**Kick-off: mobile reception robot with a transparent display**

Our dealers ask for a self-driving reception and advertising robot for lobbies, showrooms and shopping centres. It drives up to visitors, shows content on an upright 55-inch transparent OLED touch screen, and returns to its charger. Plan for 200 a year. Dealers repair them on site with hand tools, so the battery and the screen must each come out without dismantling the base.

Given:
- The display panel is bought bare: 700 x 1244 x 1.5 mm, with all its leads on one long edge.
- The battery is the pack that dealers stock: 38.4 V, 960 Wh, 330 x 165 x 146 mm.
- The existing charging dock has two contacts, 94 and 119 mm above the floor. The robot may park 30 mm off to either side.

Targets:
- At most 900 mm long, 650 mm wide and 2000 mm high over everything, and 140 kg.
- Turns on the spot within a circle of 1.0 m.
- Drives at 1.0 m/s, climbs 1:12 ramps forwards and backwards, and crosses door thresholds of 6 mm.
- Stops from full speed within 0.5 m on a level floor.
- Runs 3.8 hours on a charge, at an average of 250 W.
- Doesn't tip over when a visitor leans on the screen with 100 N, 1.5 m up.
- Finds its way among people and notices stairs.
- Can be stopped by hand from beside and from behind. With a flat battery, one person can push it away.
- Works indoors on dry, hard floors.

Cost: aim for a factory cost of €9,000, of which the display and the electronics will take about €6,500. Tooling for our own pieces may cost €5,000 in all. Processes and suppliers are open.

# The design

**A tall screen on a narrow base**

Two loads shape this robot. A visitor's 100 N at 1.5 m makes 150 N m across the narrow way. A 1:12 ramp at the full 140 kg takes 1373 / 12 = 114 N, and I allow 30 N for rolling, so 144 N at the tyres.

The panel's leads leave by one long edge, so a hollow upright belongs there. A second upright at the other edge would stiffen the glass, but it adds another 7 kg of spine high up and hides one side of a screen people should see through. I use one column, 66 mm square, at the rear, and a 10 mm stay at the free lower corner. The robot drives screen edge first, so doorways meet its width.

Two drive wheels at mid-length, 330 mm apart, turn it on the spot. The shell's corners then sweep a radius of 436 mm, a circle of 0.87 m. Wheels on the line of the rear castors would save two castors but sweep 1.47 m. Four bought castors stand 212 mm out, as far as they can swivel inside the skirt. In a hard lean the near two carry up to about 60 kg each, and they are rated for 80.

**Grip against tipping**

Six wheels on a real floor need springs at the driven pair, and those springs also help to tip the robot. Each coil is squeezed from 126 to 114 mm at 18.7 N/mm, 224 N. Through levers of 132 and 180 mm that is 165 N at the wheel, and the weight of arm and motor brings it to about 205 N. At a friction of 0.6 both wheels grip with 246 N, against the 144 N needed.

Now the lean. With the near castors trailing inward, their contacts are 192 mm out. The weight, 120 kg, holds with 1177 x 0.192 = 226 N m, and the drive wheels take away 205 x (0.027 + 0.357) = 79 N m. The far castors lift at 147 / 1.5 = 98 N. Twice the wheel load would climb thresholds better but lift them at 46 N, so I keep it low. After lift-off the far arm meets its padded droop stop at about 2 degrees of heel, and its spring stops pushing.

Each arm trails from a pivot 180 mm ahead of the axle and 49 mm up, so driving forward adds 49/180, or 0.27, of the drive force to the wheel's load. Reversing takes as much away, which still leaves about 210 N of grip. It travels 20 mm up and 13 down. The foot or crest of a ramp needs 225 x 325 / 550 / 12 = 11 mm. The arm is laser-cut 20 mm steel, milled only where it seats the shaft and pivot. At full bump the wheel carries about 405 N, which gives 19 N m and 27 MPa of bending at the spring's screw hole. Steel-backed PTFE bushes at the ends of a 64 mm sleeve hold it square in a milled aluminium fork.

For the motors I weigh a gearmotor against a bought hub motor. The ramp asks 144 x 0.07 / 2 = 5.0 N m a wheel at 140 kg and 4.5 at 120; the hub motor gives 5 rated and 13 peak, directly, at 137 rpm on a 140 mm tyre. With no gearbox to drag, it can also be pushed by hand. The tyre's middle lies between its two 6003 bearings. Each spring-applied brake holds 6 N m, where the ramp asks 4.0. A T-handle sunk in the far side opens both by cable, without current.

**Glass held by one edge**

A 1.5 mm panel can't carry a lean, so it is bonded between a 5 mm tempered touch glass and a 3 mm back glass, 10.5 mm in all. The touch glass runs on further into the column, and it alone is held there. Gluing it to the spine would be simple, but then a dealer couldn't change it. Instead seven M5 screws pass through drilled holes and draw an aluminium clamp bar against rubber pads, with 3 kN each. The bar also carries the panel's driver boards, so the screen comes off as one. Its weight stands on a plastic block, and upright slots in the spine keep the screws from fighting that height.

The spine is steel tube, 50 x 25 x 5 mm. Its weakest place is the lowest clamp slot, 590 mm up: 100 N x 0.91 m = 91 N m, about 30 MPa of bending. A push at the screen's free edge also twists it, and bends the touch glass where it is clamped; the stress at the drilled holes isn't shown and has to be worked out before release. Stiffness matters more, as the spine alone bends more than 5 mm at the hand. A doubler stiffens its root. Four M10 screws and two dowels fix its foot to the frame.

**Low weight, flat sheet**

The frame is a 10 mm steel floor plate, 70 mm off the floor, with rails of 30 mm square tube on four posts, welded. A folded tub would be lighter, but 140 kg leaves room for a plate, which keeps weight low and takes many threads directly.

An injection mould for a cover of 766 x 528 mm would swallow the tooling money many times over. The shell is therefore one laser-cut blank of 1.5 mm steel, rolled at four corners and closed by one weld. Deck, column casing, brackets and duct are cut and folded too. Posts, spine and clamp bar are sawn from stock; pins, spring seats and stay are turned. None of these needs a dedicated mould.

A slot 58 mm high round the front gives the lidar its 260 degrees. Two depth cameras, one level and one tilted up, and four ultrasonic units look ahead, and four sensors look down beyond the castors. A rubber safety edge leads the steel lip by 10 mm, but the shell above the slot stands as far forward as the edge. Computers, converters, servo driver and safety relay sit on one aluminium tray on rubber mounts. Two fans draw air in at the rear grille.

Motor leads leave through the hollow shafts and loop with slack beside the arms. Leads that come to the tray from below rise beside or behind it and plug in from above. Screen leads run down the column.

**Building it, and what a dealer opens**

The welded, coated frame gets castors, arms and motors from below, then sensor hood, battery cradle and tray. The finished shell drops over it. Lip and lidar slide in from the front. Spine, deck and stay follow, then the screen, then the column's casing.

The battery comes out through a side door: four door screws and two at its strap. For the screen, seven casing screws and seven clamp screws come out, and the lead of the casing's stop button is unplugged inside the column. Motors drop out below, once their leads are unplugged at the tray and their brake cables unhooked. Work on the tray is slower, as the stay must come out before the deck slides forward.

**Against the brief**

- Size: met, 798 x 564 x 1791 mm over buttons and door screws, where 900 x 650 x 2000 is allowed. Mass: met, about 120 kg of 140. Turning circle: met, 0.87 m of 1.0.
- Speed: met, 1.0 m/s. Ramp: to be tested; torque and grip suffice on the slope by the sums above, but at its foot the wheels hang 11 mm lower and press with only about 95 N each. That grips with 0.6 x 190 = 114 N, and less in reverse; the pull needed there, with only the leading castors on the slope, must first be worked out.
- Thresholds: missed from rest, where I expect about 5 mm; 6 mm only with a run-up, to be tested. That is the price of the low wheel load. On the wider base that the lean asks for, the springs must press harder, by an amount still to be worked out; each 10 N a wheel costs the lean 3 N.
- Stopping: 12 N m / 0.07 m = 171 N, so 0.35 m plus the brakes' delay; to be tested.
- Running time: to be tested at 250 W, where 960 / 250 = 3.8 hours; missed with a fully bright picture. I then expect about 318 W while driving, and 3.0 hours. Darker content is needed.
- Lean: missed. The far castors lift at about 98 N; I estimate that it overturns from about 120 N if the push is sudden. Castors and shell sides must move 40 mm outward: (1177 x 0.232 - 205 x 0.464) / 1.5 = 119 N, at 644 mm wide and a 0.92 m circle. The lidar's slot has to be worked out anew for that, as its wall would stand about 7 degrees inside the view on each side.
- People and stairs: to be tested for the sensors; missed for contact, as the rear half has no contact bumper. Ahead, a leg can meet the shell above the slot without pressing the safety edge, so the edge must come further out or that part of the shell further back. Reversing is held to 0.15 m/s. The back needs a safety edge too; how it can lead the steel and still let the dock touch contacts that stand 0.5 mm proud has to be worked out. Above 0.3 m/s the robot relies on the camera to see drops, so the controller keeps it below that near stairs, and everywhere until they are marked on its map.
- Stopping by hand: met, from both sides and from behind. The two buttons in the shell are only 230 and 211 mm up, so one must stoop, and they leave out the far side. A third therefore stands behind the column, head up, 1.03 m above the floor, where both sides reach it. Its milled aluminium housing is outside the column, as spine and clamp bar leave no room within.
- Pushing when flat: to be tested; about 30 N expected.
- Dock: met. The strips sit at both heights and are 70 mm long, so they reach 35 mm to each side, where the parking asks 30.
- Service: met, as described.
- Dry floors: met; the wheel bearings have only their own lips as seals.
- Cost: not costed, neither the €9,000 nor the €5,000 for tooling; quotes for 200 a year have to settle both. Folded sheet, sawn stock and bought drive units serve it.

The wider base, with its springs and lidar slot, the change to safety edge or shell in front, and the safety edge at the back aren't yet in the model that follows. They hold up its release, and so do the sum for the touch glass at its holes and a test with a sudden push.

design.py (build123d, millimetres) builds the pieces and their assembly, and ends with product, the parts list, where each made piece names the folder of its shop programs. Its other words: bodies: what moves as one, the first standing still; joins: how the copies of a body hold; joints: a tree, each at 0 in the pose drawn; stops: copies that meet at the end of a range; couples: gears, screws, belts and cables; rolls: how it runs on the floor; springs: their two ends; cables: drawn only; order: each copy with the way it comes from, and how far; show: about six seconds of the product at work; along: threaded on before the wire is fixed; carries: the load of its use; yearly: how many are made in a year; spec: the ratings, loads, sizes and flows of such a product; drives: what moves each axis. Part 1 of 4:

FILE: design.py
"""Mobile reception robot with a 55-inch transparent OLED screen. It drives toward -x; the column stands at the rear."""

import math

from build123d import *


SIDES = (-1, 1)
SHEET, BEND = 1.5, 1.5  # sheet steel and its inner bend radius
SEAM = 0.3  # root gap of a butt weld
LEAD_IN = 0.5
PRESS, SLIP = -0.02, 0.1  # a dowel's reamed holes
CLEAR = {3: 3.4, 4: 4.5, 5: 5.5, 6: 6.6, 8: 9, 10: 11}  # clearance holes
PITCH = {3: 0.5, 4: 0.7, 5: 0.8, 6: 1, 8: 1.25, 10: 1.5}
CLINCH_HOLE, STUD_HOLE = 5.4, 6.6  # for a self-clinching nut or standoff; round a weld stud's flange

# Shell, light band and deck
HEIGHT, LENGTH, WIDTH, CORNER = 1790.7, 766, 528, 75
REAR, FLANK = LENGTH / 2, WIDTH / 2
SKIRT_Z, SHELL_TOP, BAND_TOP, DECK_LOW, DECK_TOP = 38, 276, 310, 313.5, 381.5
BEVEL_W, BEVEL_H, BEVEL_R = 62, 36, 3
SLOT_END, SLOT_LOW, SLOT_TOP, SLOT_R, SKIRT_END = -60, 67, 173.5, 8, -247
LENS_X, LENS_Y, BAND_GAP = 286, 138, 0.4  # where the corner lenses begin
BELT_LOW, BELT_LAP = 260, 8
TONGUE_X, TONGUE_Y, TONGUE_TOP, TONGUE_W = 80, 246, 322, 40  # two on each side belt stand in slots of the deck's former
TONGUE_PLAY, TONGUE_LEAD_IN, TONGUE_RELIEF = 1, 4, 2
SEAL_W, SEAL_T = 6, 5
LIGHT_T, LIGHT_H = 8, 18
LIGHT_END, RADAR_Y, RADAR_DROP, RADAR = 176, 160, 7, (24, 16, 6)  # a radar looks aft through each rear lens, beside its light
RIB_X, RIB_L, RIB_W, RIB_H, RIB_LIP = 130, 380, 30, 18, 16
LID_ROOM, LID_SLIDE = 1.2, 70  # the deck top is a lid: with the stay out it slides forward, clear of the column
HOOK_XS, HOOK_W, HOOK_LEG, HOOK_FOOT, HOOK_PLAY = (-200, 200), 30, 17, 15, 3.7  # they hold the lid down
HOOK_PAD, HOOK_RAMP = (46, 14, 5), (12, 4)  # each foot slides up a ramped foam pad under the former, and squeezes it 26 %
LID_SEAL, LID_SQUEEZE = 4, 0.6
FORMER_T, FORMER_W, FORMER_R, FORMER_HOLE, FORMER_Y = 2, 40, 15, 8, 62  # the flat ring in the deck's skirt
BRACKET_W, BRACKET_LEG, BRACKET_HOLE = 30, 27, 16
BRACKET_XS, BRACKET_Y, SHELL_HOLE = {-1: (-25, 255), 1: (-25, 60)}, 110, 5.5  # by side; the wide holes let the shell be set
TIE_X, TIE_Z, TIE_L = -236, 58, 10  # a stud ties each tip of the skirt to the apron
DOOR_AT, DOOR, DOOR_OPENING, DOOR_PITCH = (190, 160), (228, 202), (212, 164), (180, 184)  # x, z; in the far side, for battery and fuses
DISH_AT, DISH, DISH_DEEP, DISH_FLANGE, DISH_PITCH = (8, 205), 68, 32, 96, 82  # x, z; in the far side, round the brake release
RELEASE_PULL, RELEASE_BARREL, RELEASE_ROD, RELEASE_REACH, SPLITTER = 16, (12, 30), 6, 60, (30, 22, 40)

# Fittings in the side and the rear face
SIDE_STOP = (-224, 230)  # x, z
PANEL_AT, PANEL_W, PANEL_H, PANEL_RIM, PANEL_PROUD = (196, 170), 180, 106, 5, 2.5  # 7-inch service screen
PANEL_DEEP, PANEL_SCREWS, PANEL_FOOT, PANEL_PAD = 22, 100, 18, 2.5
POCKET_AT, POCKET_W, POCKET_H, POCKET_R, POCKET_DEEP = (106, 201), 120, 66, 8, 10  # y, z
POCKET_BLOCK, POCKET_STUDS = (146, 80, 12), (133, 56)
START_Y, POWER_Y, STOP_Y, CONTROL_Z = 61, 85, 120, 211
STOP_HOLE, STOP_TRAVEL = 22.3, 5  # IEC 60947-5-1 mounting hole
SOCKET_Z, SOCKET_W, SOCKET_H = 182, 55, 42
SOCKET_BODY = (44, 32, 28)
CONTACT_Z, CONTACT_PITCH, CONTACT_W, CONTACT_H, CONTACT_R = 106.5, 25, 76, 16, 3
CONTACT_BLOCK, CONTACT_RIB, CONTACT_STUDS = (120, 50, 8), 2, 100
STRIP_W, STRIP_H, STRIP_T, STRIP_SCREWS = 70, 10, 3, 50
RECEIVER_Y, RECEIVER_Z = 14, 65
LAMP_AT, BUZZER_AT = (-118, 123), (-143, 123)
GRILLE_AT, GRILLE_SLOTS, GRILLE_PITCH, GRILLE_W, GRILLE_H = (-112, 174), 12, 9, 5, 17
FAN, FAN_T, FAN_HOLES, FAN_BORE, FAN_APART, FAN_AT = 40, 10, 32, 37.4, 42, (320, -126, 316)
GASKET_T, DUCT_FLANGE, DUCT_STUDS, DUCT_MOUTH = 6, (140, 44), (128, 24), (110, 23)  # the thick gasket joins all the slots to the duct
DUCT_W, DUCT_DEEP, DUCT_X, DUCT_LOW, DUCT_KNEE, DUCT_TOP, DUCT_PILOT = 86, 20, 350, 158, 258, 344, 2.4

# Frame
PLATE, FLOOR_Z = 10, 70
FLOOR_TOP = FLOOR_Z + PLATE
FLOOR_INSET, FLOOR_CHAMFER, BUMPER_DEEP = 5, 50, 14  # a safety edge fills the room between the plate's nose and the outline
FLOOR_NOSE, FLOOR_NOSE_Y = BUMPER_DEEP - REAR, FLANK - BUMPER_DEEP
DROPS, DROP_D, DROP_L = [(x, s * y) for x, y in ((-340, 185), (362, 152)) for s in SIDES], 12, 20  # they look down, beyond the castors
TUBE, TUBE_WALL, TUBE_R, VENT = 30, 4, 6, 4
KEY_HOLE = {5: 9.5, 6: 11, 10: 17}  # a screw's head passes one wall of a tube and bears on the other
RAIL_Y, RAIL_Z, RAIL_FRONT, RAIL_REAR = 120, 240, -376, 315
RAIL_TOP = RAIL_Z + TUBE
POST_XS = (-130, 280)
SEAT_FRONT, SEAT_REAR, FOOT_REAR, FOOT_HALF = 215, 335, 376, 80
FOOT_BOLT_XS, FOOT_BOLT_Y, FOOT_DOWEL_X = (232, 318), 60, 275
FOOT_Z = RAIL_TOP + PLATE
FOOT_TOP = FOOT_Z + PLATE
SKIRT_POST_D, SKIRT_POST_THREAD = 16, 12
SKIRT_POST_L, SHORT_POST_L = DECK_LOW - RAIL_TOP, DECK_LOW - FOOT_TOP
STAY_POST_D, STAY_POST_THREAD = 20, 26

# Castors: x, y, and the way the wheel trails
CASTOR_XS, CASTOR_Y = (-225, 325), 212  # as far out as they can swivel inside the skirt
CASTORS = [(x, s * CASTOR_Y, angle) for x, angles in zip(CASTOR_XS, ((0, 0), (-20, -135))) for s, angle in zip(SIDES, angles)]
CASTOR_D, CASTOR_W, CASTOR_TRAIL = 50, 25, 20
CASTOR_PLATE, CASTOR_T, CASTOR_HOLES, CASTOR_RACE, CASTOR_RACE_H = 60, 2.5, 48, 40, 8

# Drive
WHEEL_D, WHEEL_W, TRACK = 140, 46, 330
AXLE_Z = WHEEL_D / 2
HUB_SHAFT, HUB_FLATS, HUB_REACH, HUB_RIM, HUB_GAP_R = 17, 14, 57, 58, 50
HUB_BEARING_ZS = (-24, 9)  # 6003
BRAKE_D, BRAKE_Z, BRAKE_DISC, BRAKE_T = 84, 23, 3, 18
BRAKE_FACE = BRAKE_Z + BRAKE_DISC + BRAKE_T
LEVER_R, LEVER_T, LEVER_SWING, ABUTMENT_H, BOWDEN = 38, 3, 24, 56, 5  # the brake's hand release and its cable
BOWDEN_Z = BRAKE_FACE + LEVER_T + 3.5
PIVOT_X, PIVOT_Z, PIVOT_D, PIVOT_BORE = -180, 49, 12, 14  # the arms trail from low pivots: drive adds 0.27 of its force to a wheel's load
ARM_T, ARM_EYE, ARM_NECK, ARM_TOP, ARM_SEAT_Z, ARM_SEAT_X, ARM_RISE_X = 20, 13, 11, 100, 78, -70, -100
CHEEK_T, CHEEK_L = 18, 30  # milled, where the arm lies in its fork
BOSS_D, BOSS_L, BOSS_SEAT, BOSS_PRESS, PIVOT_BUSH_L = 22, 64, 18, 0.03, 16  # a sleeve in the arm's eye sets its bushes wide apart: 1.3 MPa standing, 4 MPa at 33 N m
PIVOT_Y = RAIL_Y + (CHEEK_T - BOSS_L) / 2
TAIL_X, TAIL_END, TAIL_LOW, TAIL_TOP = 36, 72, 120, 134
SADDLE_HALF, SADDLE_SCREW, SADDLE_GAP, CAP_H, GROOVE_W = 30, 18, 1, 20, 17.1
CLEVIS, CLEVIS_SLOT, CLEVIS_FLOOR, CLEVIS_SCREWS, CLEVIS_DOWELS, CLEVIS_SINK = (45, 100, 32), BOSS_L + 2.4, 6, (28, 83), 28, 7
PIN_HEAD, PIN_HEAD_H, CLIP_GROOVE, CLIP_T = 16, 3, 9, 1.1
# Little preload and a steep rate: the castors keep two thirds of the weight, and the far wheel's spring soon stops pushing when the body heels.
SPRING_X, SPRING_D, SPRING_WIRE, SPRING_COILS, SPRING_FREE = -48, 38, 5, 9.5, 126  # 18.7 N/mm: 205 N at each wheel, 10 N less for each mm of droop
SEAT_D, SEAT_T, SEAT_SPIGOT, SEAT_H, SEAT_THREAD = 38, 4, 27, 16, 10
SEAT_GAP, STUD_NUT, SEAT_NUT = 18, 8.4, 5  # the upper seat is screwed up or down its stud, 4 mm each way, to set the wheel's load, and locked
SEAT_Z = RAIL_Z - SEAT_GAP
SPRING_L = SEAT_Z - ARM_TOP - 2 * SEAT_T
DROOP_X, DROOP_HEAD, DROOP_L, DROOP_CAP = 60, 5.3, 20, (13, 6)
BUFFER_X, BUFFER_D, BUFFER_H, BUFFER_POST_L = 52, 20, 20, 58
DROOP, BUMP = 4.2, 6.5  # degrees: 13 mm down and 20 up at the wheel; the foot and the crest of a 1:12 ramp take 11

# Lidar slot
LIP_LOW, LIP_Z, LIP_INSET, LIP_CHAMFER, LIP_GAP = 71, 110, 28, 56, 2
LIP_END, BUMPER_NOSE = 83, 2  # the steel ends here, and the safety edge carries the slope on down
SLOT_FLOOR_T, SINK = 4, 9
SLOT_FLOOR_TOP = LIP_Z + SHEET + SLOT_FLOOR_T
SLOT_POSTS = [(x, s * y) for x, y in ((-338, 75), (-108, 204)) for s in SIDES]
WALL_END, WALL_X, WALL_GAP = -68, -220, 3  # the slot's floor slides in under the wall
LIDAR_X, LIDAR_D, LIDAR_H, LIDAR_SCREWS = -315, 60, 50, 30
HANGER_XS = (-300, -240)
SPEAKER_AT, SPEAKER, SPEAKER_HOLES = (-295, 186), 66, 53
SENSOR_X, SENSOR_Z, SENSOR_HALF, SENSOR_TOP = -376, 207, 185, 232
SONAR_YS, EYE_Y, EYE_D, CAMERA = (-170, -130, 130, 170), 28, 16, (90, 25, 25)
CAMERA_Y, CAMERA_TILT, TAB_Z, TAB_W, TAB_L, TAB_EYES = 56, 40, 192, 100, 33, 20  # one camera looks level, the other up, for table tops
WINDOW_Z, WINDOW, WINDOW_LAP = 229, (96, 48), 5
APRON_X, APRON_END, APRON_TAB, APRON_LEG, APRON_SCREW_YS = -320, -70, 340, 26, (-140, 0, 140)
SIDE_TAB_X, SIDE_TAB, SIDE_TAB_SCREWS = -132, 112, 80
ANTENNA_Y = 60

# Battery and fuses, behind the door
BATTERY, BATTERY_X, SLIDE_T, PAD_T, PAD_SQUEEZED = (165, 330, 146), 172, 4, 3, 2.5  # 8.5 mm of room under the rails
BATTERY_ROOM, BATTERY_LEAD_IN = 2.2, 3  # at each side, in the cradle; round its leading end
SIDE_PAD, SIDE_RAMP, SIDE_PAD_Z = (280, 18, 3), (12, 2), 102  # ramped foam takes up the room at its sides, squeezed 27 %
HOLD_PAD, HOLD_RAMP = (24, 140, 12), (12, 8)  # a ramped foam pad under each rail keeps it down, squeezed 29 %
BATTERY_Z = FLOOR_TOP + SHEET + SLIDE_T
BATTERY_END = BATTERY[1] / 2
HANDLE_L, HANDLE_D, HANDLE_OUT = 100, 10, 35
PLUG_X, PLUG_OUT, BATTERY_PLUGS = 50, 6, {"plus": 50, "minus": 66, "charge": 86, "switch": 108, "data": 130}  # heights on its end face
CRADLE_H, CRADLE_SCREWS, STRAP_W, STRAP_H, STRAP_FOOT, STRAP_PITCH, STRAP_SLOT = 30, (60, 140), 120, 38, 32, 80, 11
STRAP_Y = BATTERY_END + PAD_SQUEEZED
STRAP_SCREW_Y, STRAP_PAD, STRAP_PAD_Z = STRAP_Y + 19, (100, 24), 100
FUSE_AT, FUSE_BOX, FUSE_SCREWS, FUSE_PITCH = (277, 194), (34, 80, 24), 92, 10
FUSE_WAYS = ("drive", "minus", "panel", "computer", "board", "charge")

# Electronics tray
TRAY_T, TRAY_FRONT, TRAY_REAR, TRAY_HALF, TRAY_RIM = 2, -338, 208, 205, 14
MOUNT_XS, MOUNT = (-326, 196), 15
TRAY_Z = RAIL_TOP + MOUNT
TRAY_TOP = TRAY_Z + TRAY_T
STANDOFF, PCB, PCB_EDGE, PCB_R, PCB_HOLE, CHASSIS_POSTS = 8, 1.6, 5, 3, 3.2, (130, 0)
BOARD_Z = TRAY_Z + STANDOFF
RIM_Y = TRAY_HALF + 10  # leads rise beside and behind the tray; none passes through it
BOARDS = {  # middle, size, and the sockets from the middle
    "Navigation computer": ((-225, 105), (170, 170), {
        "power": (-20, -76), "lidar": (10, -76), "camera": (-60, -76), "upper camera": (-60, -60), "gyro": (60, -76), "chassis": (35, -76),
        "media": (76, 30), "screen": (76, -30), "antenna 1": (-45, -76), "antenna 2": (-32, -64), "fan": (58, -52)}),
    "Media board": ((-50, 142), (146, 102), {
        "power": (-50, -42), "network": (-64, -7), "video": (64, 10), "touch": (64, -25), "audio": (-30, -42), "microphone": (64, 30)}),
    "Timing board": ((108, 152), (140, 80), {"power": (-30, -31), "video": (-61, 0), "upper": (61, 10), "lower": (61, -10)}),
    "Audio amplifier": ((-88, 48), (60, 44), {"input": (8, 12), "left": (-20, -6), "right": (-20, 6)}),
    "Gyroscope": ((0, 0), (40, 40), {"host": (-10, 0)}),
    "Chassis board": ((118, -15), (170, 120), {
        "supply": (-77, -16), "precharge": (-79, 0), "brakes": (-79, 11), "coil": (-79, 22), "can": (-79, 36), "remote": (-20, -54), "charge": (24, -51),
        "dock plus": (77, -32), "dock minus": (77, -40), "charger": (77, -12), "battery": (79, 12), "lamp": (79, 26), "receivers": (79, 40),
        "host": (-60, 54), "safety": (-42, 54), "sonars": (-22, 54), "lights": (22, 54), "drops": (40, 54), "fans": (62, 54), "radars": (52, -54)}),
}
ITX_HOLES, ITX_HOLE = [(-78.65, 74.84), (78.83, 51.98), (-78.65, -80.1), (78.83, -80.1)], 3.96  # Mini-ITX
PLUG_H = {"power": 12, "signal": 7}  # the chassis board's sockets
CLIP_X, CLIP_REACH, MOTOR_LEAD = 10, 15, 6
CASES = {  # middle, size, screw pitch, and the terminals from the middle
    "Servo driver": ((-84, -152), (150, 97, 32), (138, 60), {
        "plus": (-55, 40), "minus": (-42, 40), "precharge": (-29, 40), "torque off": (-12, 40), "can": (2, 40), "brakes": (18, 40), "left": (35, 40), "right": (52, 40)}),
    "Panel converter": ((102, -152), (159, 97, 38), (147, 60), {"in": (-50, 40), "out": (-25, 40), "remote": (15, 40), "earth": (50, 40)}),
    "Computer converter": ((-246, -152), (120, 76, 32), (108, 46), {"in": (35, 30), "computer": (0, 30), "media": (15, 30)}),
    "Contactor": ((-68, -45), (70, 44, 44), (58, 0), {"in": (-12, 15), "out": (-12, -15), "coil": (12, 15), "mirror": (12, -15)}),
    "Safety relay": ((120, 78), (110, 45, 30), (98, 0), {
        "edge": (-34, 15), "side": (-17, 15), "release": (0, 15), "rear": (17, 15), "start": (34, 15), "contactor": (-25, -15), "driver": (0, -15), "board": (25, -15), "column": (37, -15)}),
}
CASE_EAR, CASE_STEP, TERMINAL_H, SOCKET = 2, 16, 14, (9, 9, 8)

# Column and screen
COLUMN, COLUMN_FRONT, COLUMN_BEND, COLUMN_LOW = 66, 315, 2.5, 382.5
COLUMN_REAR = COLUMN_FRONT + COLUMN
COLUMN_TOP = HEIGHT - SHEET
WAIST_TOP, WAIST_Z, WAIST_Y, WAIST_R, SHOULDER_R = 630, 470, 4, 295, 500  # the hollow in the far side
COVER_SCREW_X, COVER_SCREW_ZS, COVER_WASHER = 358, (1006, 1288, 1620), (15, 1.2)
COLUMN_STOP_Z, STOP_HOUSING, STOP_WALL, STOP_OUT, STOP_PITCH, STOP_LEAD = 1000, (58, 34, 56), 2, 16, 49, (-8, 960)  # a stop button behind the column, for both sides; its lead's y, z
SPINE_X, SPINE_W, SPINE_T, SPINE_WALL, SPINE_TOP = 317, 50, 25, 5, 1785
SPINE_BACK = -COLUMN / 2 + SHEET
SPINE_FACE = SPINE_BACK + SPINE_T
DOUBLER_W, DOUBLER_T, DOUBLER_WALL, DOUBLER_R, BLOCK_T = 25, 15, 3, 4, 4
GLASS_FRONT, GLASS_LOW, GLASS_TOP, OLED_LOW = -372, 530, 1782, 538
GLASS_T, OLED_T, BACK_GLASS_T, GLASS_REAR, OLED_W = 5, 1.5, 3, 364, 700
BOND_T = 0.5  # optical bond, on each face of the panel
OLED_REAR = GLASS_FRONT + OLED_W
GLASS_Y = SPINE_FACE + PAD_SQUEEZED
OLED_Y = GLASS_Y + GLASS_T + BOND_T
STACK = GLASS_T + OLED_T + BACK_GLASS_T + 2 * BOND_T
STACK_Y = GLASS_Y + STACK / 2
GLASS_ROOM, LEDGE, LEDGE_ROOM = 1.5, 2, 2.5  # the flexible leads are bonded to a ledge of the panel
TRIM_W, TRIM_H, TRIM_WALL, EDGE_T = 14, 8, 1, 2  # 0.75 mm of silicone at each side of the stack
BAR_X, BAR_W, BAR_T, BAR_LOW, BAR_L = 333, 40, 10, 560, 1220
LINER_L, LINER_W = 40, 28  # a pair at each screw; 3 N m, 3 kN, squeezes them whatever the glass's thickness
BUSH_D, BUSH_L, GLASS_HOLE = 10, 7, 11  # each screw passes the cover glass in a nylon bush
BAR_Y = GLASS_Y + GLASS_T + PAD_SQUEEZED
BAR_SCREW_X = BAR_X + 15
BAR_SCREW_ZS = [590 + 185 * k for k in range(7)]
FLOAT, SPINE_KEY = 2.75, 16  # the block alone sets the screen's height: the screws of clamp and column back have so far to go each way in their slots
BACK_SCREW_X, BACK_SCREW_ZS, WAIST_SCREW_X = 342, (750, 1190, 1680), 352
SOURCE_ZS, SOURCE_L, SOURCE_W, SOURCE_FLEXES, FLEX_W, CARRIER_T = (880, 1440), 520, 22, 4, 60, 2
TOUCH_Z, TOUCH_BOARD, TOUCH_TAILS, TAIL_W = 960, (240, 22, 5), 180, 40  # the touch film's controller, on the spine
MIC_Z, MIC_PITCH = 1740, 14
STAY_X, STAY_Y, STAY_D = RAIL_FRONT + TUBE / 2, GLASS_Y + GLASS_T / 2, 10
STAY_PITCH, STAY_THREAD, STAY_IN, STAY_SPIGOT, STAY_SPIGOT_L = 1, 30, 12, 6, 10  # M10 x 1 sets its height
DECK_UNDER = DECK_TOP - SHEET
STAY_Z = DECK_UNDER - STAY_IN
STAY_FLATS, STAY_FLATS_L = 8, 10
STAY_CAP_D, STAY_CAP_Z, STAY_CAP_H, CAP_LINER = 12, 504, 32, 0.5


# ---------------------------------------------------------------- sheet-metal features

LOW, HIGH = (Align.CENTER, Align.CENTER, Align.MIN), (Align.CENTER, Align.CENTER, Align.MAX)
UP, DOWN, AFT, FORE, NEAR, FAR = (0, 0, 1), (0, 0, -1), (1, 0, 0), (-1, 0, 0), (0, -1, 0), (0, 1, 0)


def grid(a, b, at=(0, 0)):
    """The corners of an a x b hole pattern; two holes if b is 0."""
    return [(at[0] + i * a / 2, at[1] + j * b / 2) for i in SIDES for j in (SIDES if b else (0,))]


def mirrored(half):
    """An outline that is symmetric about the x axis, from its half at -y."""
    return [*half, *((x, -y) for x, y in reversed(half))]


def strip(points, t=SHEET, radius=BEND):
    """The section of a bent sheet whose middle line runs through points. radius: inside, one for all bends or one for each."""
    points = [Vector(*p) for p in points]
    radii = radius if isinstance(radius, tuple) else [radius] * (len(points) - 2)
    ways = [(b - a).normalized() for a, b in zip(points, points[1:])]
    normals = [Vector(-w.Y, w.X) * (t / 2) for w in ways]
    edges = [Edge.make_line(p - n, p + n) for p, n in ((points[0], normals[0]), (points[-1], normals[-1]))]
    for side in SIDES:
        at = points[0] + normals[0] * side
        for k, r in enumerate(radii):
            setback = (r + t / 2) * math.tan(math.radians(ways[k].get_angle(ways[k + 1])) / 2)
            start = points[k + 1] - ways[k] * setback + normals[k] * side
            end = points[k + 1] + ways[k + 1] * setback + normals[k + 1] * side
            edges += [Edge.make_line(at, start), Edge.make_tangent_arc(start, ways[k], end)]
            at = end
        edges.append(Edge.make_line(at, points[-1] + normals[-1] * side))
    return Face(Wire.combine(edges)[0])


def edge_flange(middle, out, toward, width, leg, angle=90, t=SHEET, radius=BEND, splay=(0, 0)):
    """A bend and its leg on the edge of a sheet. middle: of that edge; out: the way the sheet ran; splay: how far the leg's tip widens at each end."""
    middle, out, toward = Vector(middle), Vector(out).normalized(), Vector(toward)
    along = out.cross(toward)
    hinge = Axis(middle + toward * (radius + t / 2), along)
    root = [middle + along * (i * width / 2) + toward * (j * t / 2) for i, j in ((-1, -1), (1, -1), (1, 1), (-1, 1))]
    tip = [root[1] + out * leg + along * splay[1], root[0] + out * leg - along * splay[0]]
    blade = Solid.extrude(Face(Wire.make_polygon([*root[:2], *tip])), toward * t)
    return [Solid.revolve(Face(Wire.make_polygon(root)), angle, hinge), blade.rotate(hinge, angle)]


def plan(inset=0.0):
    """The base's outline from above."""
    return RectangleRounded(LENGTH - 2 * inset, WIDTH - 2 * inset, CORNER - inset, mode=Mode.PRIVATE)


def corner_strip(x, y, inset, t):
    """The section of a strip that follows the rear corner at +y, from x on the side to y on the end."""
    middle = inset + t / 2
    return strip([(x, FLANK - middle), (REAR - middle, FLANK - middle), (REAR - middle, y)], t, CORNER - inset - t)


# ---------------------------------------------------------------- shell and light band


LEVEL_EYES = [(y, SENSOR_Z) for y in SONAR_YS] + grid(2 * EYE_Y, 0, (-CAMERA_Y, SENSOR_Z))


def make_shell():
    with BuildPart() as shell:
        with BuildSketch(Plane.XY.offset(SKIRT_Z)):
            add(plan())
            add(plan(SHEET), mode=Mode.SUBTRACT)
            with Locations((-REAR, 0)):
                Rectangle(4 * SHEET, SEAM, mode=Mode.SUBTRACT)  # welded and ground seam
        extrude(amount=SHELL_TOP - SKIRT_Z)
        with BuildSketch(Plane.XZ) as slot:  # lidar slot, round the front
            Polygon((-LENGTH, 0), (SKIRT_END, 0), (SKIRT_END, SLOT_LOW), (SLOT_END, SLOT_LOW), (SLOT_END, SLOT_TOP), (-LENGTH, SLOT_TOP), align=None)
            fillet(slot.vertices().group_by(Axis.X)[-1].sort_by(Axis.Y)[-1], SLOT_R)
        extrude(amount=WIDTH, both=True, mode=Mode.SUBTRACT)
        with BuildSketch(Plane.XZ.offset(FLANK)):  # side: stop button and service screen
            with Locations(SIDE_STOP):
                Circle(STOP_HOLE / 2)
            with Locations(PANEL_AT):
                RectangleRounded(PANEL_W - 2 * PANEL_RIM + 1, PANEL_H - 2 * PANEL_RIM + 1, 3)
        extrude(amount=-SHEET, mode=Mode.SUBTRACT)
        with BuildSketch(Plane.XZ.offset(-FLANK)), Locations(DOOR_AT):  # far side: the door's opening
            RectangleRounded(*DOOR_OPENING, 4)
            with Locations(*grid(*DOOR_PITCH)):
                Circle(CLINCH_HOLE / 2)
        extrude(amount=SHEET, mode=Mode.SUBTRACT)
        with BuildSketch(Plane.XZ.offset(-FLANK)), Locations(DISH_AT):  # far side: the brake release
            RectangleRounded(DISH + 2, DISH + 2, 7)
            with Locations(*grid(DISH_PITCH, DISH_PITCH)):
                Circle(CLINCH_HOLE / 2)
        extrude(amount=SHEET, mode=Mode.SUBTRACT)
        with BuildSketch(Plane.YZ.offset(REAR)):  # rear face
            with Locations(POCKET_AT):
                RectangleRounded(POCKET_W, POCKET_H, POCKET_R)
            with Locations((0, SOCKET_Z)):
                RectangleRounded(SOCKET_BODY[0] + 0.4, SOCKET_BODY[1] + 0.4, 1)
            with Locations((0, CONTACT_Z)), GridLocations(0, CONTACT_PITCH, 1, 2):
                RectangleRounded(CONTACT_W, CONTACT_H, CONTACT_R)
            with Locations(GRILLE_AT), GridLocations(GRILLE_PITCH, 0, GRILLE_SLOTS, 1):
                RectangleRounded(GRILLE_W, GRILLE_H, 1)
            with Locations(*[(s * RECEIVER_Y, RECEIVER_Z) for s in SIDES]):
                Circle(16.3 / 2)
            with Locations(LAMP_AT):
                Circle(8.3 / 2)
            with Locations(BUZZER_AT):
                Circle(2)
        extrude(amount=-SHEET, mode=Mode.SUBTRACT)
        with BuildSketch(Plane.YZ.offset(-REAR)):  # front: camera eyes and ultrasonic units
            with Locations(*LEVEL_EYES):
                Circle(EYE_D / 2 + 2)
            with Locations((CAMERA_Y, WINDOW_Z)):
                RectangleRounded(*WINDOW, 6)
        extrude(amount=SHEET, mode=Mode.SUBTRACT)
    return shell.part


def make_door():
    with BuildPart() as door:
        with BuildSketch():
            RectangleRounded(*DOOR, 10)
            with Locations(*grid(*DOOR_PITCH)):
                Circle(CLEAR[4] / 2, mode=Mode.SUBTRACT)
        extrude(amount=SHEET)
    return door.part


def make_camera_window():
    with BuildPart() as window:
        with BuildSketch():
            RectangleRounded(*(size + 2 * WINDOW_LAP for size in WINDOW), 3)
        extrude(amount=SHEET)
    return window.part


def make_ramped_pad(size, ramp):
    """Foam with a slippery skin, stuck on at z = 0; what it presses on comes up the ramp at +x."""
    (l, w, t), (run, rise) = size, ramp
    with BuildPart() as pad:
        with BuildSketch(Plane.XZ):
            Polygon((-l / 2, 0), (l / 2, 0), (l / 2, t - rise), (l / 2 - run, t), (-l / 2, t), align=None)
        extrude(amount=w / 2, both=True)
    return pad.part


def make_flat_strip(length, width, t=SHEET):
    with BuildPart() as flat:
        Box(length, width, t, align=LOW)
    return flat.part


def make_side_belt():
    """Spot welded inside the shell's rim; it carries the band and the lenses. Its tongues pass under the seal and hold the rim sideways."""
    top, reach = (BAND_TOP - BELT_LOW) / 2, FLANK - SHEET - TONGUE_Y
    root, shelf = top - BEND - SHEET - TONGUE_RELIEF, top - SHEET / 2
    with BuildPart() as belt:
        Box(2 * (LENS_X + BELT_LAP), 2 * top, SHEET, align=LOW)
        with Locations(*grid(2 * TONGUE_X, 0, (0, top))):
            Box(TONGUE_W + 2 * TONGUE_RELIEF, 2 * (top - root), SHEET, align=LOW, mode=Mode.SUBTRACT)
        with BuildSketch(*[Plane.YZ.offset(s * TONGUE_X) for s in SIDES]):
            add(strip([(root, SHEET / 2), (shelf, SHEET / 2), (shelf, reach), (top + TONGUE_TOP - BAND_TOP, reach)]))
        extrude(amount=TONGUE_W / 2, both=True)
        chamfer(belt.edges().filter_by(Axis.Z).group_by(Axis.Y)[-1], TONGUE_LEAD_IN)
    return belt.part


def make_end_belt():
    return make_flat_strip(2 * (LENS_Y + BELT_LAP), BAND_TOP - BELT_LOW)


def make_side_band():
    return make_flat_strip(2 * (LENS_X - BAND_GAP), BAND_TOP - SHELL_TOP - BAND_GAP)


def make_end_band():
    return make_flat_strip(2 * (LENS_Y - BAND_GAP), BAND_TOP - SHELL_TOP - BAND_GAP)


def make_corner_lens():
    with BuildPart() as lens:
        with BuildSketch():
            add(corner_strip(LENS_X, LENS_Y, 0, SHEET))
        extrude(amount=(BAND_TOP - SHELL_TOP - BAND_GAP) / 2, both=True)
    return lens.part


def make_corner_light():
    with BuildPart() as light:
        with BuildSketch():
            add(corner_strip(LENS_X + BELT_LAP + 2, LIGHT_END, SHEET, LIGHT_T))
        extrude(amount=LIGHT_H / 2, both=True)
    return light.part


def make_deck_seal():
    with BuildPart() as seal:
        with BuildSketch():
            add(plan(0.3))
            add(plan(0.3 + SEAL_W), mode=Mode.SUBTRACT)
        extrude(amount=SEAL_T)
    return seal.part


def make_shell_bracket():
    """Its back lies on y = 0."""
    with BuildPart() as bracket:
        with BuildSketch(Plane.YZ):
            add(strip([(SHEET / 2, BRACKET_LEG), (SHEET / 2, SHEET / 2), (BRACKET_LEG, SHEET / 2)]))
        extrude(amount=BRACKET_W / 2, both=True)
        with Locations((0, BRACKET_HOLE, SHEET)):
            Hole(CLINCH_HOLE / 2, SHEET)
    return bracket.part


# ---------------------------------------------------------------- deck


def under_deck(drop):
    """All that lies more than drop under the deck's outer face."""
    slope = math.atan2(BEVEL_H, BEVEL_W)
    y, z = FLANK - BEVEL_W - drop * math.tan(slope / 2), DECK_TOP - drop
    eaves = [(y + 2 * BEVEL_W, 0), (y + 2 * BEVEL_W, z - 2 * BEVEL_H), (y, z)]
    with BuildPart(mode=Mode.PRIVATE) as room:
        with BuildSketch(Plane.YZ) as section:
            Polygon(*eaves, *((-a, b) for a, b in reversed(eaves)), align=None)
            fillet(section.vertices().group_by(Axis.Y)[-1], max(BEVEL_R + SHEET - drop, 1))
        extrude(amount=LENGTH, both=True)
        with BuildSketch(Plane.XY.offset(DECK_LOW)):
            add(plan())
        extrude(amount=DECK_TOP, mode=Mode.INTERSECT)
    return room.part


def make_deck_top():
    skin = [f for f in under_deck(0).faces() if f.normal_at().Z > 0.5]
    with BuildPart() as deck:
        for face in skin:
            add(Solid.thicken(face, -SHEET))
        with BuildSketch(Plane.XY.offset(DECK_TOP)):  # a notch under the column, open to the rear
            with Locations((SPINE_X - LID_ROOM, SPINE_BACK - LID_ROOM)):
                RectangleRounded(2 * COLUMN, SPINE_T + DOUBLER_T + 4, 1, align=Align.MIN)
            with Locations((STAY_X, STAY_Y)):
                Circle(CLEAR[STAY_D] / 2)
        extrude(amount=-SHEET, mode=Mode.SUBTRACT)
    return deck.part


def make_deck_skirt():
    skin = [f for f in under_deck(SHEET).faces() if abs(f.normal_at().Z) < 0.01]
    with BuildPart() as skirt:
        for face in skin:
            add(Solid.thicken(face, -SHEET))
        with Locations((-REAR, 0, DECK_TOP)):
            Box(4 * SHEET, SEAM, DECK_TOP, mode=Mode.SUBTRACT)  # welded and ground seam
    return skirt.part


def make_deck_rib():
    x, top, low = (RIB_W - SHEET) / 2, -SHEET / 2, SHEET / 2 - RIB_H
    with BuildPart() as rib:
        with BuildSketch(Plane.XZ):
            add(strip([(-x - RIB_LIP, top), (-x, top), (-x, low), (x, low), (x, top), (x + RIB_LIP, top)]))
        extrude(amount=RIB_L / 2, both=True)
    return rib.part


def make_lid_seal():
    """Stuck round the inside of the skirt's rim; the lid's weight and its hooks press it."""
    with BuildPart() as seal:
        with BuildSketch(Plane.XY.offset(DECK_LOW)):
            add(plan(SHEET))
            add(plan(SHEET + LID_SEAL), mode=Mode.SUBTRACT)
        extrude(amount=DECK_TOP - DECK_LOW)
        add(under_deck(SHEET - LID_SQUEEZE), mode=Mode.INTERSECT)
        add(under_deck(SHEET - LID_SQUEEZE + LID_SEAL), mode=Mode.SUBTRACT)
    return seal.part


def make_lid_hook():
    """Spot welded under the far bevel. It drops through a notch of the former, and slides under it with the lid."""
    slope = math.atan2(BEVEL_H, BEVEL_W)
    y, foot = FLANK - FORMER_W - BEND - SHEET / 2, DECK_LOW - HOOK_PLAY - SHEET / 2
    z = DECK_TOP - (y - FLANK + BEVEL_W) * math.tan(slope) - 1.5 * SHEET / math.cos(slope)
    with BuildPart() as hook:
        with BuildSketch(Plane.YZ):
            add(strip([(y - HOOK_LEG * math.cos(slope), z + HOOK_LEG * math.sin(slope)), (y, z), (y, foot), (y + HOOK_FOOT, foot)]))
        extrude(amount=HOOK_W / 2, both=True)
        chamfer(hook.edges().filter_by(Axis.Z).group_by(Axis.Y)[-1], 5)
    return hook.part


SKIRT_SCREWS = grid(-2 * STAY_X, 2 * FORMER_Y)


def make_skirt_former():
    """It keeps the skirt and the shell's rim in shape against knocks and presses the seal; the tray lifts out through it."""
    with BuildPart() as former:
        with BuildSketch(Plane.XY.offset(DECK_LOW)):
            add(plan(SHEET))
            RectangleRounded(LENGTH - 2 * FORMER_W, WIDTH - 2 * FORMER_W, FORMER_R, mode=Mode.SUBTRACT)
            with Locations((SPINE_X + SPINE_W + 2, SPINE_BACK - 2)):
                RectangleRounded(SPINE_W, SPINE_T + DOUBLER_T + 4, 3, align=(Align.MAX, Align.MIN), mode=Mode.SUBTRACT)
            with Locations((STAY_X, STAY_Y)):
                Circle(STAY_POST_D / 2 + 1.5, mode=Mode.SUBTRACT)
            with Locations(*SKIRT_SCREWS):
                Circle(FORMER_HOLE / 2, mode=Mode.SUBTRACT)
            with Locations(*[(x - LID_SLIDE, s * (FLANK - FORMER_W)) for x in HOOK_XS for s in SIDES]):
                RectangleRounded(HOOK_W + 6, 2 * HOOK_FOOT, 2, mode=Mode.SUBTRACT)
            with Locations(*grid(2 * TONGUE_X, 2 * TONGUE_Y)):
                SlotCenterToCenter(TONGUE_W + 2 * TONGUE_PLAY, SHEET + 2 * TONGUE_PLAY, mode=Mode.SUBTRACT)
        extrude(amount=FORMER_T)
    return former.part


# ---------------------------------------------------------------- lidar slot

LIP_SLOPE = math.atan2(LIP_Z + SHEET - LIP_LOW, LIP_INSET)
LIP_SETBACK = (BEND + SHEET) * math.tan(LIP_SLOPE / 2)


def lip_edge(inset):
    """The near half of the lip's outline, from the slot's end to the nose."""
    x, y, cut = -REAR + LIP_GAP + inset, -FLANK + LIP_GAP + inset, LIP_CHAMFER - inset * (2 - math.sqrt(2))
    return [(SLOT_END - 1, y), (x + cut, y), (x, y + cut)]


def make_lip():
    edge = lip_edge(LIP_INSET + LIP_SETBACK)
    rim = [(-284, -160), (-259, -185), (-108, -185)]
    leg = (LIP_Z + SHEET - LIP_END) / math.sin(LIP_SLOPE) - LIP_SETBACK
    splay = leg * math.cos(LIP_SLOPE) * math.tan(math.pi / 8) + 0.7  # mitres, welded and ground
    corners = [Vector(x, y, LIP_Z + SHEET / 2) for x, y in mirrored(edge)]
    with BuildPart() as lip:
        with BuildSketch(Plane.XY.offset(LIP_Z)):
            Polygon(*mirrored([*rim, *edge])[::-1], align=None)
            with Locations(*SLOT_POSTS):
                Circle(CLEAR[4] / 2, mode=Mode.SUBTRACT)
            with Locations((LIDAR_X, 0)):
                Circle(7, mode=Mode.SUBTRACT)
                with Locations(*grid(LIDAR_SCREWS, LIDAR_SCREWS)):
                    Circle(CLEAR[3] / 2, mode=Mode.SUBTRACT)
        extrude(amount=SHEET)
        for k, (a, b) in enumerate(zip(corners, corners[1:])):
            ends = (0 if k == len(corners) - 2 else splay, 0 if k == 0 else splay)
            add(edge_flange((a + b) / 2, Vector(UP).cross(b - a), DOWN, (b - a).length - 1, leg, math.degrees(LIP_SLOPE), splay=ends))
    return lip.part


def floor_nose(out=0.0):
    """The near half of the floor plate's nose, or of an outline so far outside it."""
    x, y, cut = FLOOR_NOSE - out, -FLOOR_NOSE_Y - out, FLOOR_CHAMFER + out * (2 - math.sqrt(2))
    return [(SLOT_END - 1, y), (x + cut, y), (x, y + cut)]


def make_safety_edge():
    """The lip's lower edge, in its colour: a hollow rubber switch strip, backed by the floor plate. It meets a foot 10 mm before the steel does."""
    low = FLOOR_Z + LEAD_IN
    crown = BUMPER_DEEP - (FLOOR_TOP - low - BUMPER_NOSE) / math.tan(LIP_SLOPE)
    with BuildPart() as edge:
        for z, out in ((low, BUMPER_DEEP), (low + BUMPER_NOSE, BUMPER_DEEP), (FLOOR_TOP, crown)):
            with BuildSketch(Plane.XY.offset(z)):
                Polygon(*mirrored(floor_nose(out))[::-1], align=None)
        loft(ruled=True)
        with BuildSketch(Plane.XY.offset(FLOOR_Z)):
            Polygon(*mirrored(floor_nose())[::-1], align=None)
        extrude(amount=PLATE, mode=Mode.SUBTRACT)
    return edge.part


def make_slot_floor():
    """The lidar's level seat."""
    edge = lip_edge(LIP_INSET + LIP_SETBACK)
    run = edge[0][0] - WALL_X - 20
    with BuildPart() as floor:
        with BuildSketch(Plane.XY.offset(LIP_Z + SHEET)):
            Polygon(*mirrored([(WALL_X + 20, edge[0][1] + run), *edge])[::-1], align=None)
            with Locations((LIDAR_X, 0)):
                Circle(7, mode=Mode.SUBTRACT)
                with Locations(*grid(LIDAR_SCREWS, LIDAR_SCREWS)):
                    Circle(CLEAR[3] / 2, mode=Mode.SUBTRACT)
        extrude(amount=SLOT_FLOOR_T)
        with Locations(*[(x, y, SLOT_FLOOR_TOP) for x, y in SLOT_POSTS]):
            CounterSinkHole(CLEAR[4] / 2, SINK / 2, counter_sink_angle=90)
    return floor.part


WALL_Y = FLANK - 3
WALL_KNEE = WALL_Y - (WALL_END - WALL_X)  # its wings run back at 45 degrees, behind the lidar's 260 degrees
CEILING_TOP = SLOT_TOP + SHEET
SPEAKERS = [(SPEAKER_AT[0], s * SPEAKER_AT[1]) for s in SIDES]
HANGERS = [(x, s * RAIL_Y) for x in HANGER_XS for s in SIDES]
ANTENNA_Z = (SLOT_FLOOR_TOP + SLOT_TOP) / 2


def make_slot_wall():
    with BuildPart() as wall:
        with BuildSketch(Plane.XY.offset(SLOT_FLOOR_TOP + WALL_GAP)):
            add(strip(mirrored([(WALL_END, -WALL_Y), (WALL_X, -WALL_KNEE)])))
        extrude(amount=SLOT_TOP - SLOT_FLOOR_TOP - WALL_GAP)
        with Locations(*[(WALL_X, s * ANTENNA_Y, ANTENNA_Z) for s in SIDES]):  # antenna leads
            Cylinder(3, 2 * SHEET, rotation=(0, 90, 0), mode=Mode.SUBTRACT)
    return wall.part


def make_slot_ceiling():
    lap = 12
    with BuildPart() as ceiling:
        with BuildSketch(Plane.XY.offset(SLOT_TOP)):
            Polygon(*mirrored([(-LENGTH, -FLANK), (WALL_END + lap + FLANK - WALL_Y, -FLANK), (WALL_X + lap, -WALL_KNEE)]), align=None)
            add(plan(SHEET + 0.5), mode=Mode.INTERSECT)
            with Locations(*HANGERS):  # wide, to set the hood in the shell
                Circle(CLEAR[6] / 2, mode=Mode.SUBTRACT)
            with Locations(*[(TIE_X, s * FLANK) for s in SIDES]):  # the skirt's studs pass here as the shell comes down
                RectangleRounded(12, 2 * (TIE_L + 4), 2, mode=Mode.SUBTRACT)
            with Locations(*SPEAKERS):
                with Locations(*grid(SPEAKER_HOLES, SPEAKER_HOLES)):
                    Circle(CLEAR[3] / 2, mode=Mode.SUBTRACT)
                for k in range(-3, 4):  # sound slots
                    with Locations((8 * k, 0)):
                        SlotOverall(56 - 3 * k * k, 5, rotation=90, mode=Mode.SUBTRACT)
        extrude(amount=SHEET)
    return ceiling.part


UPWARD = Vector(-math.cos(math.radians(CAMERA_TILT)), 0, math.sin(math.radians(CAMERA_TILT)))  # the upper camera's line of sight
UP_THE_TAB = Vector(UPWARD.Z, 0, -UPWARD.X)
TAB_FACE = Plane(Vector(SENSOR_X + SHEET / 2, CAMERA_Y, TAB_Z) + UP_THE_TAB * TAB_EYES + UPWARD * (SHEET / 2), NEAR, UPWARD)


def make_sensor_bracket():
    x, z, setback = SENSOR_X + SHEET / 2, CEILING_TOP + SHEET / 2, (BEND + SHEET / 2) * math.tan(math.radians(CAMERA_TILT / 2))
    with BuildPart() as bracket:
        with BuildSketch(Plane.XZ):
            add(strip([(x, SENSOR_TOP), (x, z), (x + 20, z)]))
        extrude(amount=SENSOR_HALF, both=True)
        with BuildSketch(Plane.YZ.offset(SENSOR_X)):
            with Locations(*LEVEL_EYES):
                Circle((EYE_D + 0.3) / 2)
            with Locations(*grid(EYE_Y - 6, 0, (-CAMERA_Y, SENSOR_Z))):
                Circle(CLEAR[3] / 2)
            with Locations((CAMERA_Y, TAB_Z - setback)):  # round the tab, with its reliefs
                Rectangle(TAB_W + 4, SENSOR_TOP, align=(Align.CENTER, Align.MIN))
                with Locations(*grid(TAB_W + 2, 0)):
                    Rectangle(2, 2 * SHEET)
        extrude(amount=SHEET, mode=Mode.SUBTRACT)
        add(edge_flange((x, CAMERA_Y, TAB_Z - setback), UP, AFT, TAB_W, TAB_L - setback, CAMERA_TILT))
        with BuildSketch(TAB_FACE):
            for d, pitch in ((EYE_D + 0.3, 2 * EYE_Y), (CLEAR[3], EYE_Y - 6)):
                with Locations(*grid(pitch, 0)):
                    Circle(d / 2)
        extrude(amount=-SHEET, mode=Mode.SUBTRACT)
    return bracket.part


APRON_Y = FLANK - 1.5 * SHEET
APRON_SCREWS = [(APRON_X + 18, y) for y in APRON_SCREW_YS] + grid(SIDE_TAB_SCREWS, 2 * (FLOOR_NOSE_Y - 8), (SIDE_TAB_X, 0))


def make_apron():
    """It closes the skirt under the lip, clear of the front castors; its legs back the shell's skirt under the slot."""
    corner, top = SKIRT_END - 2, FLOOR_Z - BEND - SHEET
    with BuildPart() as apron:
        with BuildSketch(Plane.XY.offset(SKIRT_Z)):
            add(strip(mirrored([(APRON_END, -APRON_Y), (corner, -APRON_Y), (APRON_X, corner - APRON_X - APRON_Y)])))
        extrude(amount=top - SKIRT_Z)
        add(edge_flange((APRON_X, 0, top), UP, AFT, APRON_TAB, APRON_LEG))
        for s in SIDES:
            add(edge_flange((SIDE_TAB_X, s * APRON_Y, top), UP, (0, -s, 0), SIDE_TAB, APRON_LEG))
        with BuildSketch(Plane.XZ), Locations((TIE_X, top)):  # open upward, for the skirt's studs
            SlotCenterToCenter(2 * (top - TIE_Z), STUD_HOLE, rotation=90)
        extrude(amount=WIDTH, both=True, mode=Mode.SUBTRACT)
        with Locations(*[(x, y, FLOOR_Z) for x, y in APRON_SCREWS]):
            Hole(CLEAR[4] / 2, SHEET)
    return apron.part


# ---------------------------------------------------------------- column and screen


def back_section():
    """The column's far side from the rear: straight beside the screen, hollowed below it, flared onto the deck."""
    y = COLUMN / 2 - SHEET / 2
    return strip([(y, COLUMN_TOP), (y, WAIST_TOP), (WAIST_Y, WAIST_Z), (y, COLUMN_LOW)], SHEET, (SHOULDER_R, WAIST_R))


def beyond_back():
    """What lies outside the column's far side, in the same view."""
    y = COLUMN / 2
    with BuildSketch(mode=Mode.PRIVATE) as outside:
        Polygon((y, COLUMN_LOW), (2 * y, COLUMN_LOW), (2 * y, HEIGHT), (y, HEIGHT), (y, WAIST_TOP), (WAIST_Y + SHEET / 2, WAIST_Z), align=None)
        fillet(outside.vertices().sort_by(Axis.X)[0], WAIST_R)
        fillet(outside.vertices().filter_by_position(Axis.Y, WAIST_TOP - 1, WAIST_TOP + 1), SHOULDER_R + SHEET)
    return outside.sketch


HOUSING_SCREWS = grid(STOP_PITCH, 0, (0, COLUMN_STOP_Z - STOP_HOUSING[2] / 2))


def make_column_cover():
    x0, x1, y = COLUMN_FRONT + SHEET / 2, COLUMN_REAR - SHEET / 2, -COLUMN / 2 + SHEET / 2
    with BuildPart() as cover:
        with BuildSketch(Plane.XY.offset(COLUMN_LOW)):
            add(strip([(x0, COLUMN / 2), (x0, y), (x1, y), (x1, COLUMN / 2)], SHEET, COLUMN_BEND))
        extrude(amount=COLUMN_TOP - COLUMN_LOW)
        with BuildSketch(Plane.YZ):
            add(beyond_back())
        extrude(amount=LENGTH, mode=Mode.SUBTRACT)
        with Locations((COLUMN_FRONT, GLASS_Y - GLASS_ROOM, GLASS_LOW - GLASS_ROOM)):  # the screen passes here
            Box(4 * SHEET, COLUMN, HEIGHT, align=(Align.CENTER, Align.MIN, Align.MIN), mode=Mode.SUBTRACT)
        with Locations(*[(COVER_SCREW_X, y, z) for z in COVER_SCREW_ZS]):
            Cylinder(CLEAR[6] / 2, 2 * SHEET, rotation=(90, 0, 0), mode=Mode.SUBTRACT)
        with BuildSketch(Plane.YZ.offset(COLUMN_REAR)):  # rear: the stop button's housing and its lead
            with Locations(*HOUSING_SCREWS):
                Circle(CLEAR[4] / 2)
            with Locations((STOP_LEAD[0], STOP_LEAD[1] - 3)):
                Circle(5)
        extrude(amount=-SHEET, mode=Mode.SUBTRACT)
    return cover.part


def make_stop_housing():
    """Milled out from the side that the column closes, at +y. The button stands on its top, z = 0."""
    w, deep, h = STOP_HOUSING
    with BuildPart() as housing:
        with Locations((0, STOP_OUT - deep / 2)):
            Box(w, deep, h, align=HIGH)
        fillet(housing.edges().filter_by(Axis.Z).group_by(Axis.Y)[0], 6)
        with BuildSketch(Plane.XZ.offset(-STOP_OUT)), Locations((0, -h / 2)):
            RectangleRounded(w - 18, h - 2 * STOP_WALL, 4)
        extrude(amount=deep - STOP_WALL, mode=Mode.SUBTRACT)
        Cylinder(STOP_HOLE / 2, 3 * STOP_WALL, mode=Mode.SUBTRACT)
        with Locations(*[(s * STOP_PITCH / 2, STOP_OUT, -h / 2) for s in SIDES]):
            Cylinder(4 / 2, 20, rotation=(90, 0, 0), mode=Mode.SUBTRACT)
    return housing.part


def make_column_cap():
    with BuildPart() as cap:
        with BuildSketch(Plane.XY.offset(COLUMN_TOP)) as outline:
            with Locations((COLUMN_FRONT + COLUMN / 2, 0)):
                Rectangle(COLUMN, COLUMN)
            fillet(outline.vertices().group_by(Axis.Y)[0], COLUMN_BEND + SHEET)
        extrude(amount=SHEET)
    return cap.part


BACK_PLAY = 0.4
MIC_X = BAR_X + 12
WAIST_SLOPES = [math.atan2(COLUMN / 2 - SHEET / 2 - WAIST_Y, rise) for rise in (WAIST_TOP - WAIST_Z, WAIST_Z - COLUMN_LOW)]
WAIST_SCREW_Z = round(WAIST_Z + WAIST_R * math.sin((WAIST_SLOPES[1] - WAIST_SLOPES[0]) / 2) / math.cos(sum(WAIST_SLOPES) / 2))  # where the hollow is deepest

def make_column_back():
    with BuildPart() as back:
        with BuildSketch(Plane.YZ.offset(COLUMN_FRONT + SHEET + BACK_PLAY)):
            add(back_section())
        extrude(amount=COLUMN - 2 * (SHEET + BACK_PLAY))
        with BuildSketch(Plane.XZ.offset(-COLUMN / 2)):  # screws and microphone holes
            with Locations((WAIST_SCREW_X, WAIST_SCREW_Z)):
                Circle(CLEAR[4] / 2)
            with Locations(*[(BACK_SCREW_X, z) for z in BACK_SCREW_ZS]):
                SlotCenterToCenter(2 * FLOAT, CLEAR[4], rotation=90)
            with Locations((MIC_X, MIC_Z)), GridLocations(0, MIC_PITCH, 1, 4):
                Circle(1.5)
        extrude(amount=COLUMN, mode=Mode.SUBTRACT)
    return back.part


def make_column_cheek():
    """Stitch welded to the back's front edge, it closes the column behind the screen."""
    y, z = GLASS_Y + STACK + GLASS_ROOM, GLASS_LOW - GLASS_ROOM + 0.5
    with BuildPart() as cheek:
        with BuildSketch(Plane.YZ.offset(COLUMN_FRONT + BACK_PLAY)):
            with Locations((y, z)):
                Rectangle(COLUMN / 2 - y, COLUMN_TOP - z, align=Align.MIN)
            add(beyond_back(), mode=Mode.SUBTRACT)
        extrude(amount=SHEET)
    return cheek.part


def make_pane(rear, low, y, t):
    with BuildPart() as pane:
        with Locations((GLASS_FRONT, y, low)):
            Box(rear - GLASS_FRONT, t, GLASS_TOP - low, align=Align.MIN)
    return pane.part


def make_cover_glass():
    with BuildPart() as glass:
        add(make_pane(GLASS_REAR, GLASS_LOW, GLASS_Y, GLASS_T))
        with Locations(*[(BAR_SCREW_X, GLASS_Y, z) for z in BAR_SCREW_ZS]):  # drilled before tempering
            Cylinder(GLASS_HOLE / 2, 3 * GLASS_T, rotation=(90, 0, 0), mode=Mode.SUBTRACT)
    return glass.part


def make_oled_panel():
    return make_pane(OLED_REAR, OLED_LOW, OLED_Y, OLED_T)


def make_optical_bond():
    return make_pane(OLED_REAR - LEDGE - LEDGE_ROOM, OLED_LOW, 0, BOND_T)


def make_back_glass():
    return make_pane(OLED_REAR - LEDGE - LEDGE_ROOM, OLED_LOW, OLED_Y + OLED_T + BOND_T, BACK_GLASS_T)


TRIM_L = COLUMN_FRONT - 0.5 - GLASS_FRONT + EDGE_T
EDGE_L = GLASS_TOP + TRIM_WALL - TRIM_H - OLED_LOW


def make_top_trim():
    """Its back lies on the axis, its legs point to +z."""
    with BuildPart() as trim:
        Box(TRIM_L, TRIM_W, TRIM_H, align=LOW)
        with Locations((0, 0, TRIM_WALL)):
            Box(TRIM_L, TRIM_W - 2 * TRIM_WALL, TRIM_H, align=LOW, mode=Mode.SUBTRACT)
    return trim.part


def make_edge_trim():
    with BuildPart() as trim:
        Box(EDGE_T, TRIM_W - 2 * TRIM_WALL, EDGE_L, align=LOW)
    return trim.part


STAY_L = STAY_CAP_Z - STAY_Z
STAY_CHAMFER, STAY_PLAY = 0.7, 0.1


def make_stay():
    """It steadies the free corner sideways and bears no weight. Run down 11 mm by its flats, it frees its cap, and then comes out."""
    with BuildPart() as stay:
        Cylinder(STAY_D / 2, STAY_L, align=LOW)
        with Locations((0, 0, STAY_L)):
            Cylinder((STAY_SPIGOT - STAY_PLAY) / 2, STAY_SPIGOT_L, align=LOW)
        ends = stay.edges().filter_by(GeomType.CIRCLE).sort_by(Axis.Z)
        chamfer([ends[0], ends[-1]], STAY_CHAMFER)
        with Locations(*[(0, s * (STAY_FLATS + STAY_D) / 2, STAY_L) for s in SIDES]):
            Box(STAY_D, STAY_D, STAY_FLATS_L, align=HIGH, mode=Mode.SUBTRACT)
    return stay.part


STAY_CAP_SLOT, STAY_CAP_BORE = GLASS_T + 2 * CAP_LINER, STAY_SPIGOT_L + 0.5
STAY_FORK = STAY_CAP_Z + STAY_CAP_H - GLASS_LOW + CAP_LINER


def make_stay_cap():
    """A fork round the free corner of the cover glass."""
    with BuildPart() as cap:
        Cylinder(STAY_CAP_D / 2, STAY_CAP_H, align=LOW)
        Cylinder(STAY_SPIGOT / 2, STAY_CAP_BORE, align=LOW, mode=Mode.SUBTRACT)
        with Locations((0, 0, STAY_CAP_H)):
            Box(STAY_CAP_D, STAY_CAP_SLOT, STAY_FORK, align=HIGH, mode=Mode.SUBTRACT)
    return cap.part


def make_cap_liner():
    with BuildPart() as liner:
        Box(STAY_D, STAY_CAP_SLOT, STAY_FORK, align=HIGH)
        Box(STAY_D, GLASS_T, STAY_FORK - CAP_LINER, align=HIGH, mode=Mode.SUBTRACT)
    return liner.part


# ---------------------------------------------------------------- fittings in the shell; each lies about z, the panel's face at z = 0


def make_stop_body():
    with BuildPart() as body:
        Cylinder(30 / 2, 11, align=LOW)
        fillet(body.edges().group_by(Axis.Z)[-1], 1.2)
        Cylinder(22 / 2, 13, align=HIGH)
        with Locations((0, 0, 11)):
            Cylinder(18.3 / 2, STOP_TRAVEL + 1, align=HIGH, mode=Mode.SUBTRACT)  # the head's stem slides here
    return body.part


def make_stop_head(d, rise):
    with BuildPart() as head:
        with Locations((0, 0, rise)):
            Cylinder(d / 2, 0.45 * d, align=HIGH)
        fillet(head.edges().group_by(Axis.Z)[-1], 0.18 * d)
        fillet(head.edges().group_by(Axis.Z)[0], 1.5)
        with Locations((0, 0, 10)):
            Cylinder(18 / 2, rise - 12, align=LOW)
        with Locations((0, 0, rise)):
            Cylinder(0.22 * d, 1.2, mode=Mode.SUBTRACT)
    return head.part


def make_stop_contacts():
    with BuildPart() as contacts:
        with Locations((0, 0, -13)):
            Box(38, 20, 34, align=HIGH)
        with Locations((0, 0, -47)), GridLocations(26, 10, 2, 2):
            Cylinder(2.75, 3, mode=Mode.SUBTRACT)  # terminal screws
    return contacts.part


def make_stop_guard():
    """A washer with a hood over the button, against knocks from above."""
    with BuildPart() as guard:
        Cylinder(42 / 2, 20, align=LOW)
        with Locations((0, 0, 1)):
            Cylinder(39 / 2, 20, align=LOW, mode=Mode.SUBTRACT)
            Box(50, 50, 20, align=(Align.CENTER, Align.MAX, Align.MIN), mode=Mode.SUBTRACT)
        with BuildSketch(Plane.YZ):
            Polygon((0, 1), (21, 21), (0, 21), align=None)
        extrude(amount=25, both=True, mode=Mode.SUBTRACT)
        Cylinder(STOP_HOLE / 2, 4, mode=Mode.SUBTRACT)
    return guard.part


def make_panel_unit(barrel, deep, flange, proud, button=0.0):
    """A button, lamp or sensor in a threaded barrel."""
    with BuildPart() as unit:
        Cylinder(flange / 2, proud, align=LOW)
        chamfer(unit.edges().group_by(Axis.Z)[-1], 0.5)
        Cylinder(barrel / 2, deep, align=HIGH)
        with Locations((0, 0, proud)):
            if button:
                Cylinder(0.38 * flange, button, align=LOW)
                fillet(unit.edges().group_by(Axis.Z)[-1], 0.8)
            else:
                Cylinder(0.33 * flange, 1, mode=Mode.SUBTRACT)
    return unit.part


DISH_FLOOR = SHEET - DISH_DEEP


def make_release_dish():
    with BuildPart() as dish:
        with BuildSketch():
            RectangleRounded(DISH_FLANGE, DISH_FLANGE, 7)
            with Locations(*grid(DISH_PITCH, DISH_PITCH)):
                Circle(CLEAR[4] / 2, mode=Mode.SUBTRACT)
        extrude(amount=SHEET)
        with BuildSketch():
            RectangleRounded(DISH, DISH, 6)
        extrude(amount=-DISH_DEEP)
        with BuildSketch(Plane.XY.offset(SHEET)):
            RectangleRounded(DISH - 2 * SHEET, DISH - 2 * SHEET, 6 - SHEET)
        extrude(amount=-DISH_DEEP, mode=Mode.SUBTRACT)
        Hole((RELEASE_BARREL[0] + 0.3) / 2)
    return dish.part


def make_release_body():
    d, deep = RELEASE_BARREL
    with BuildPart() as body:
        Cylinder(d / 2 + 3, 3, align=LOW)
        Cylinder(d / 2, deep, align=HIGH)
        with Locations((0, 0, 3)):
            Hole(RELEASE_ROD / 2 + 0.1)
    return body.part


def make_release_handle():
    """Pulled out with about 70 N and twisted, it stays out and holds both brakes open."""
    grip = -DISH_FLOOR - 7
    with BuildPart() as handle:
        with Locations((0, 0, grip)):
            Cylinder(6, 46, rotation=(0, 90, 0))
        fillet(handle.edges().filter_by(GeomType.CIRCLE), 3)
        with Locations((0, 0, -RELEASE_REACH)):
            Cylinder(RELEASE_ROD / 2, RELEASE_REACH + grip, align=LOW)
    return handle.part


def make_release_splitter():
    """It shares the pull between two cables, and holds the switch that opens the stop circuit."""
    with BuildPart() as splitter:
        with Locations((0, 0, -RELEASE_BARREL[1])):
            Box(*SPLITTER, align=HIGH)
        fillet(splitter.edges().filter_by(Axis.Z), 4)
        with BuildSketch(Plane.XY.offset(-RELEASE_BARREL[1])):
            SlotCenterToCenter(RELEASE_ROD + BOWDEN, RELEASE_ROD + 0.4)
        extrude(amount=-SPLITTER[2], mode=Mode.SUBTRACT)
    return splitter.part
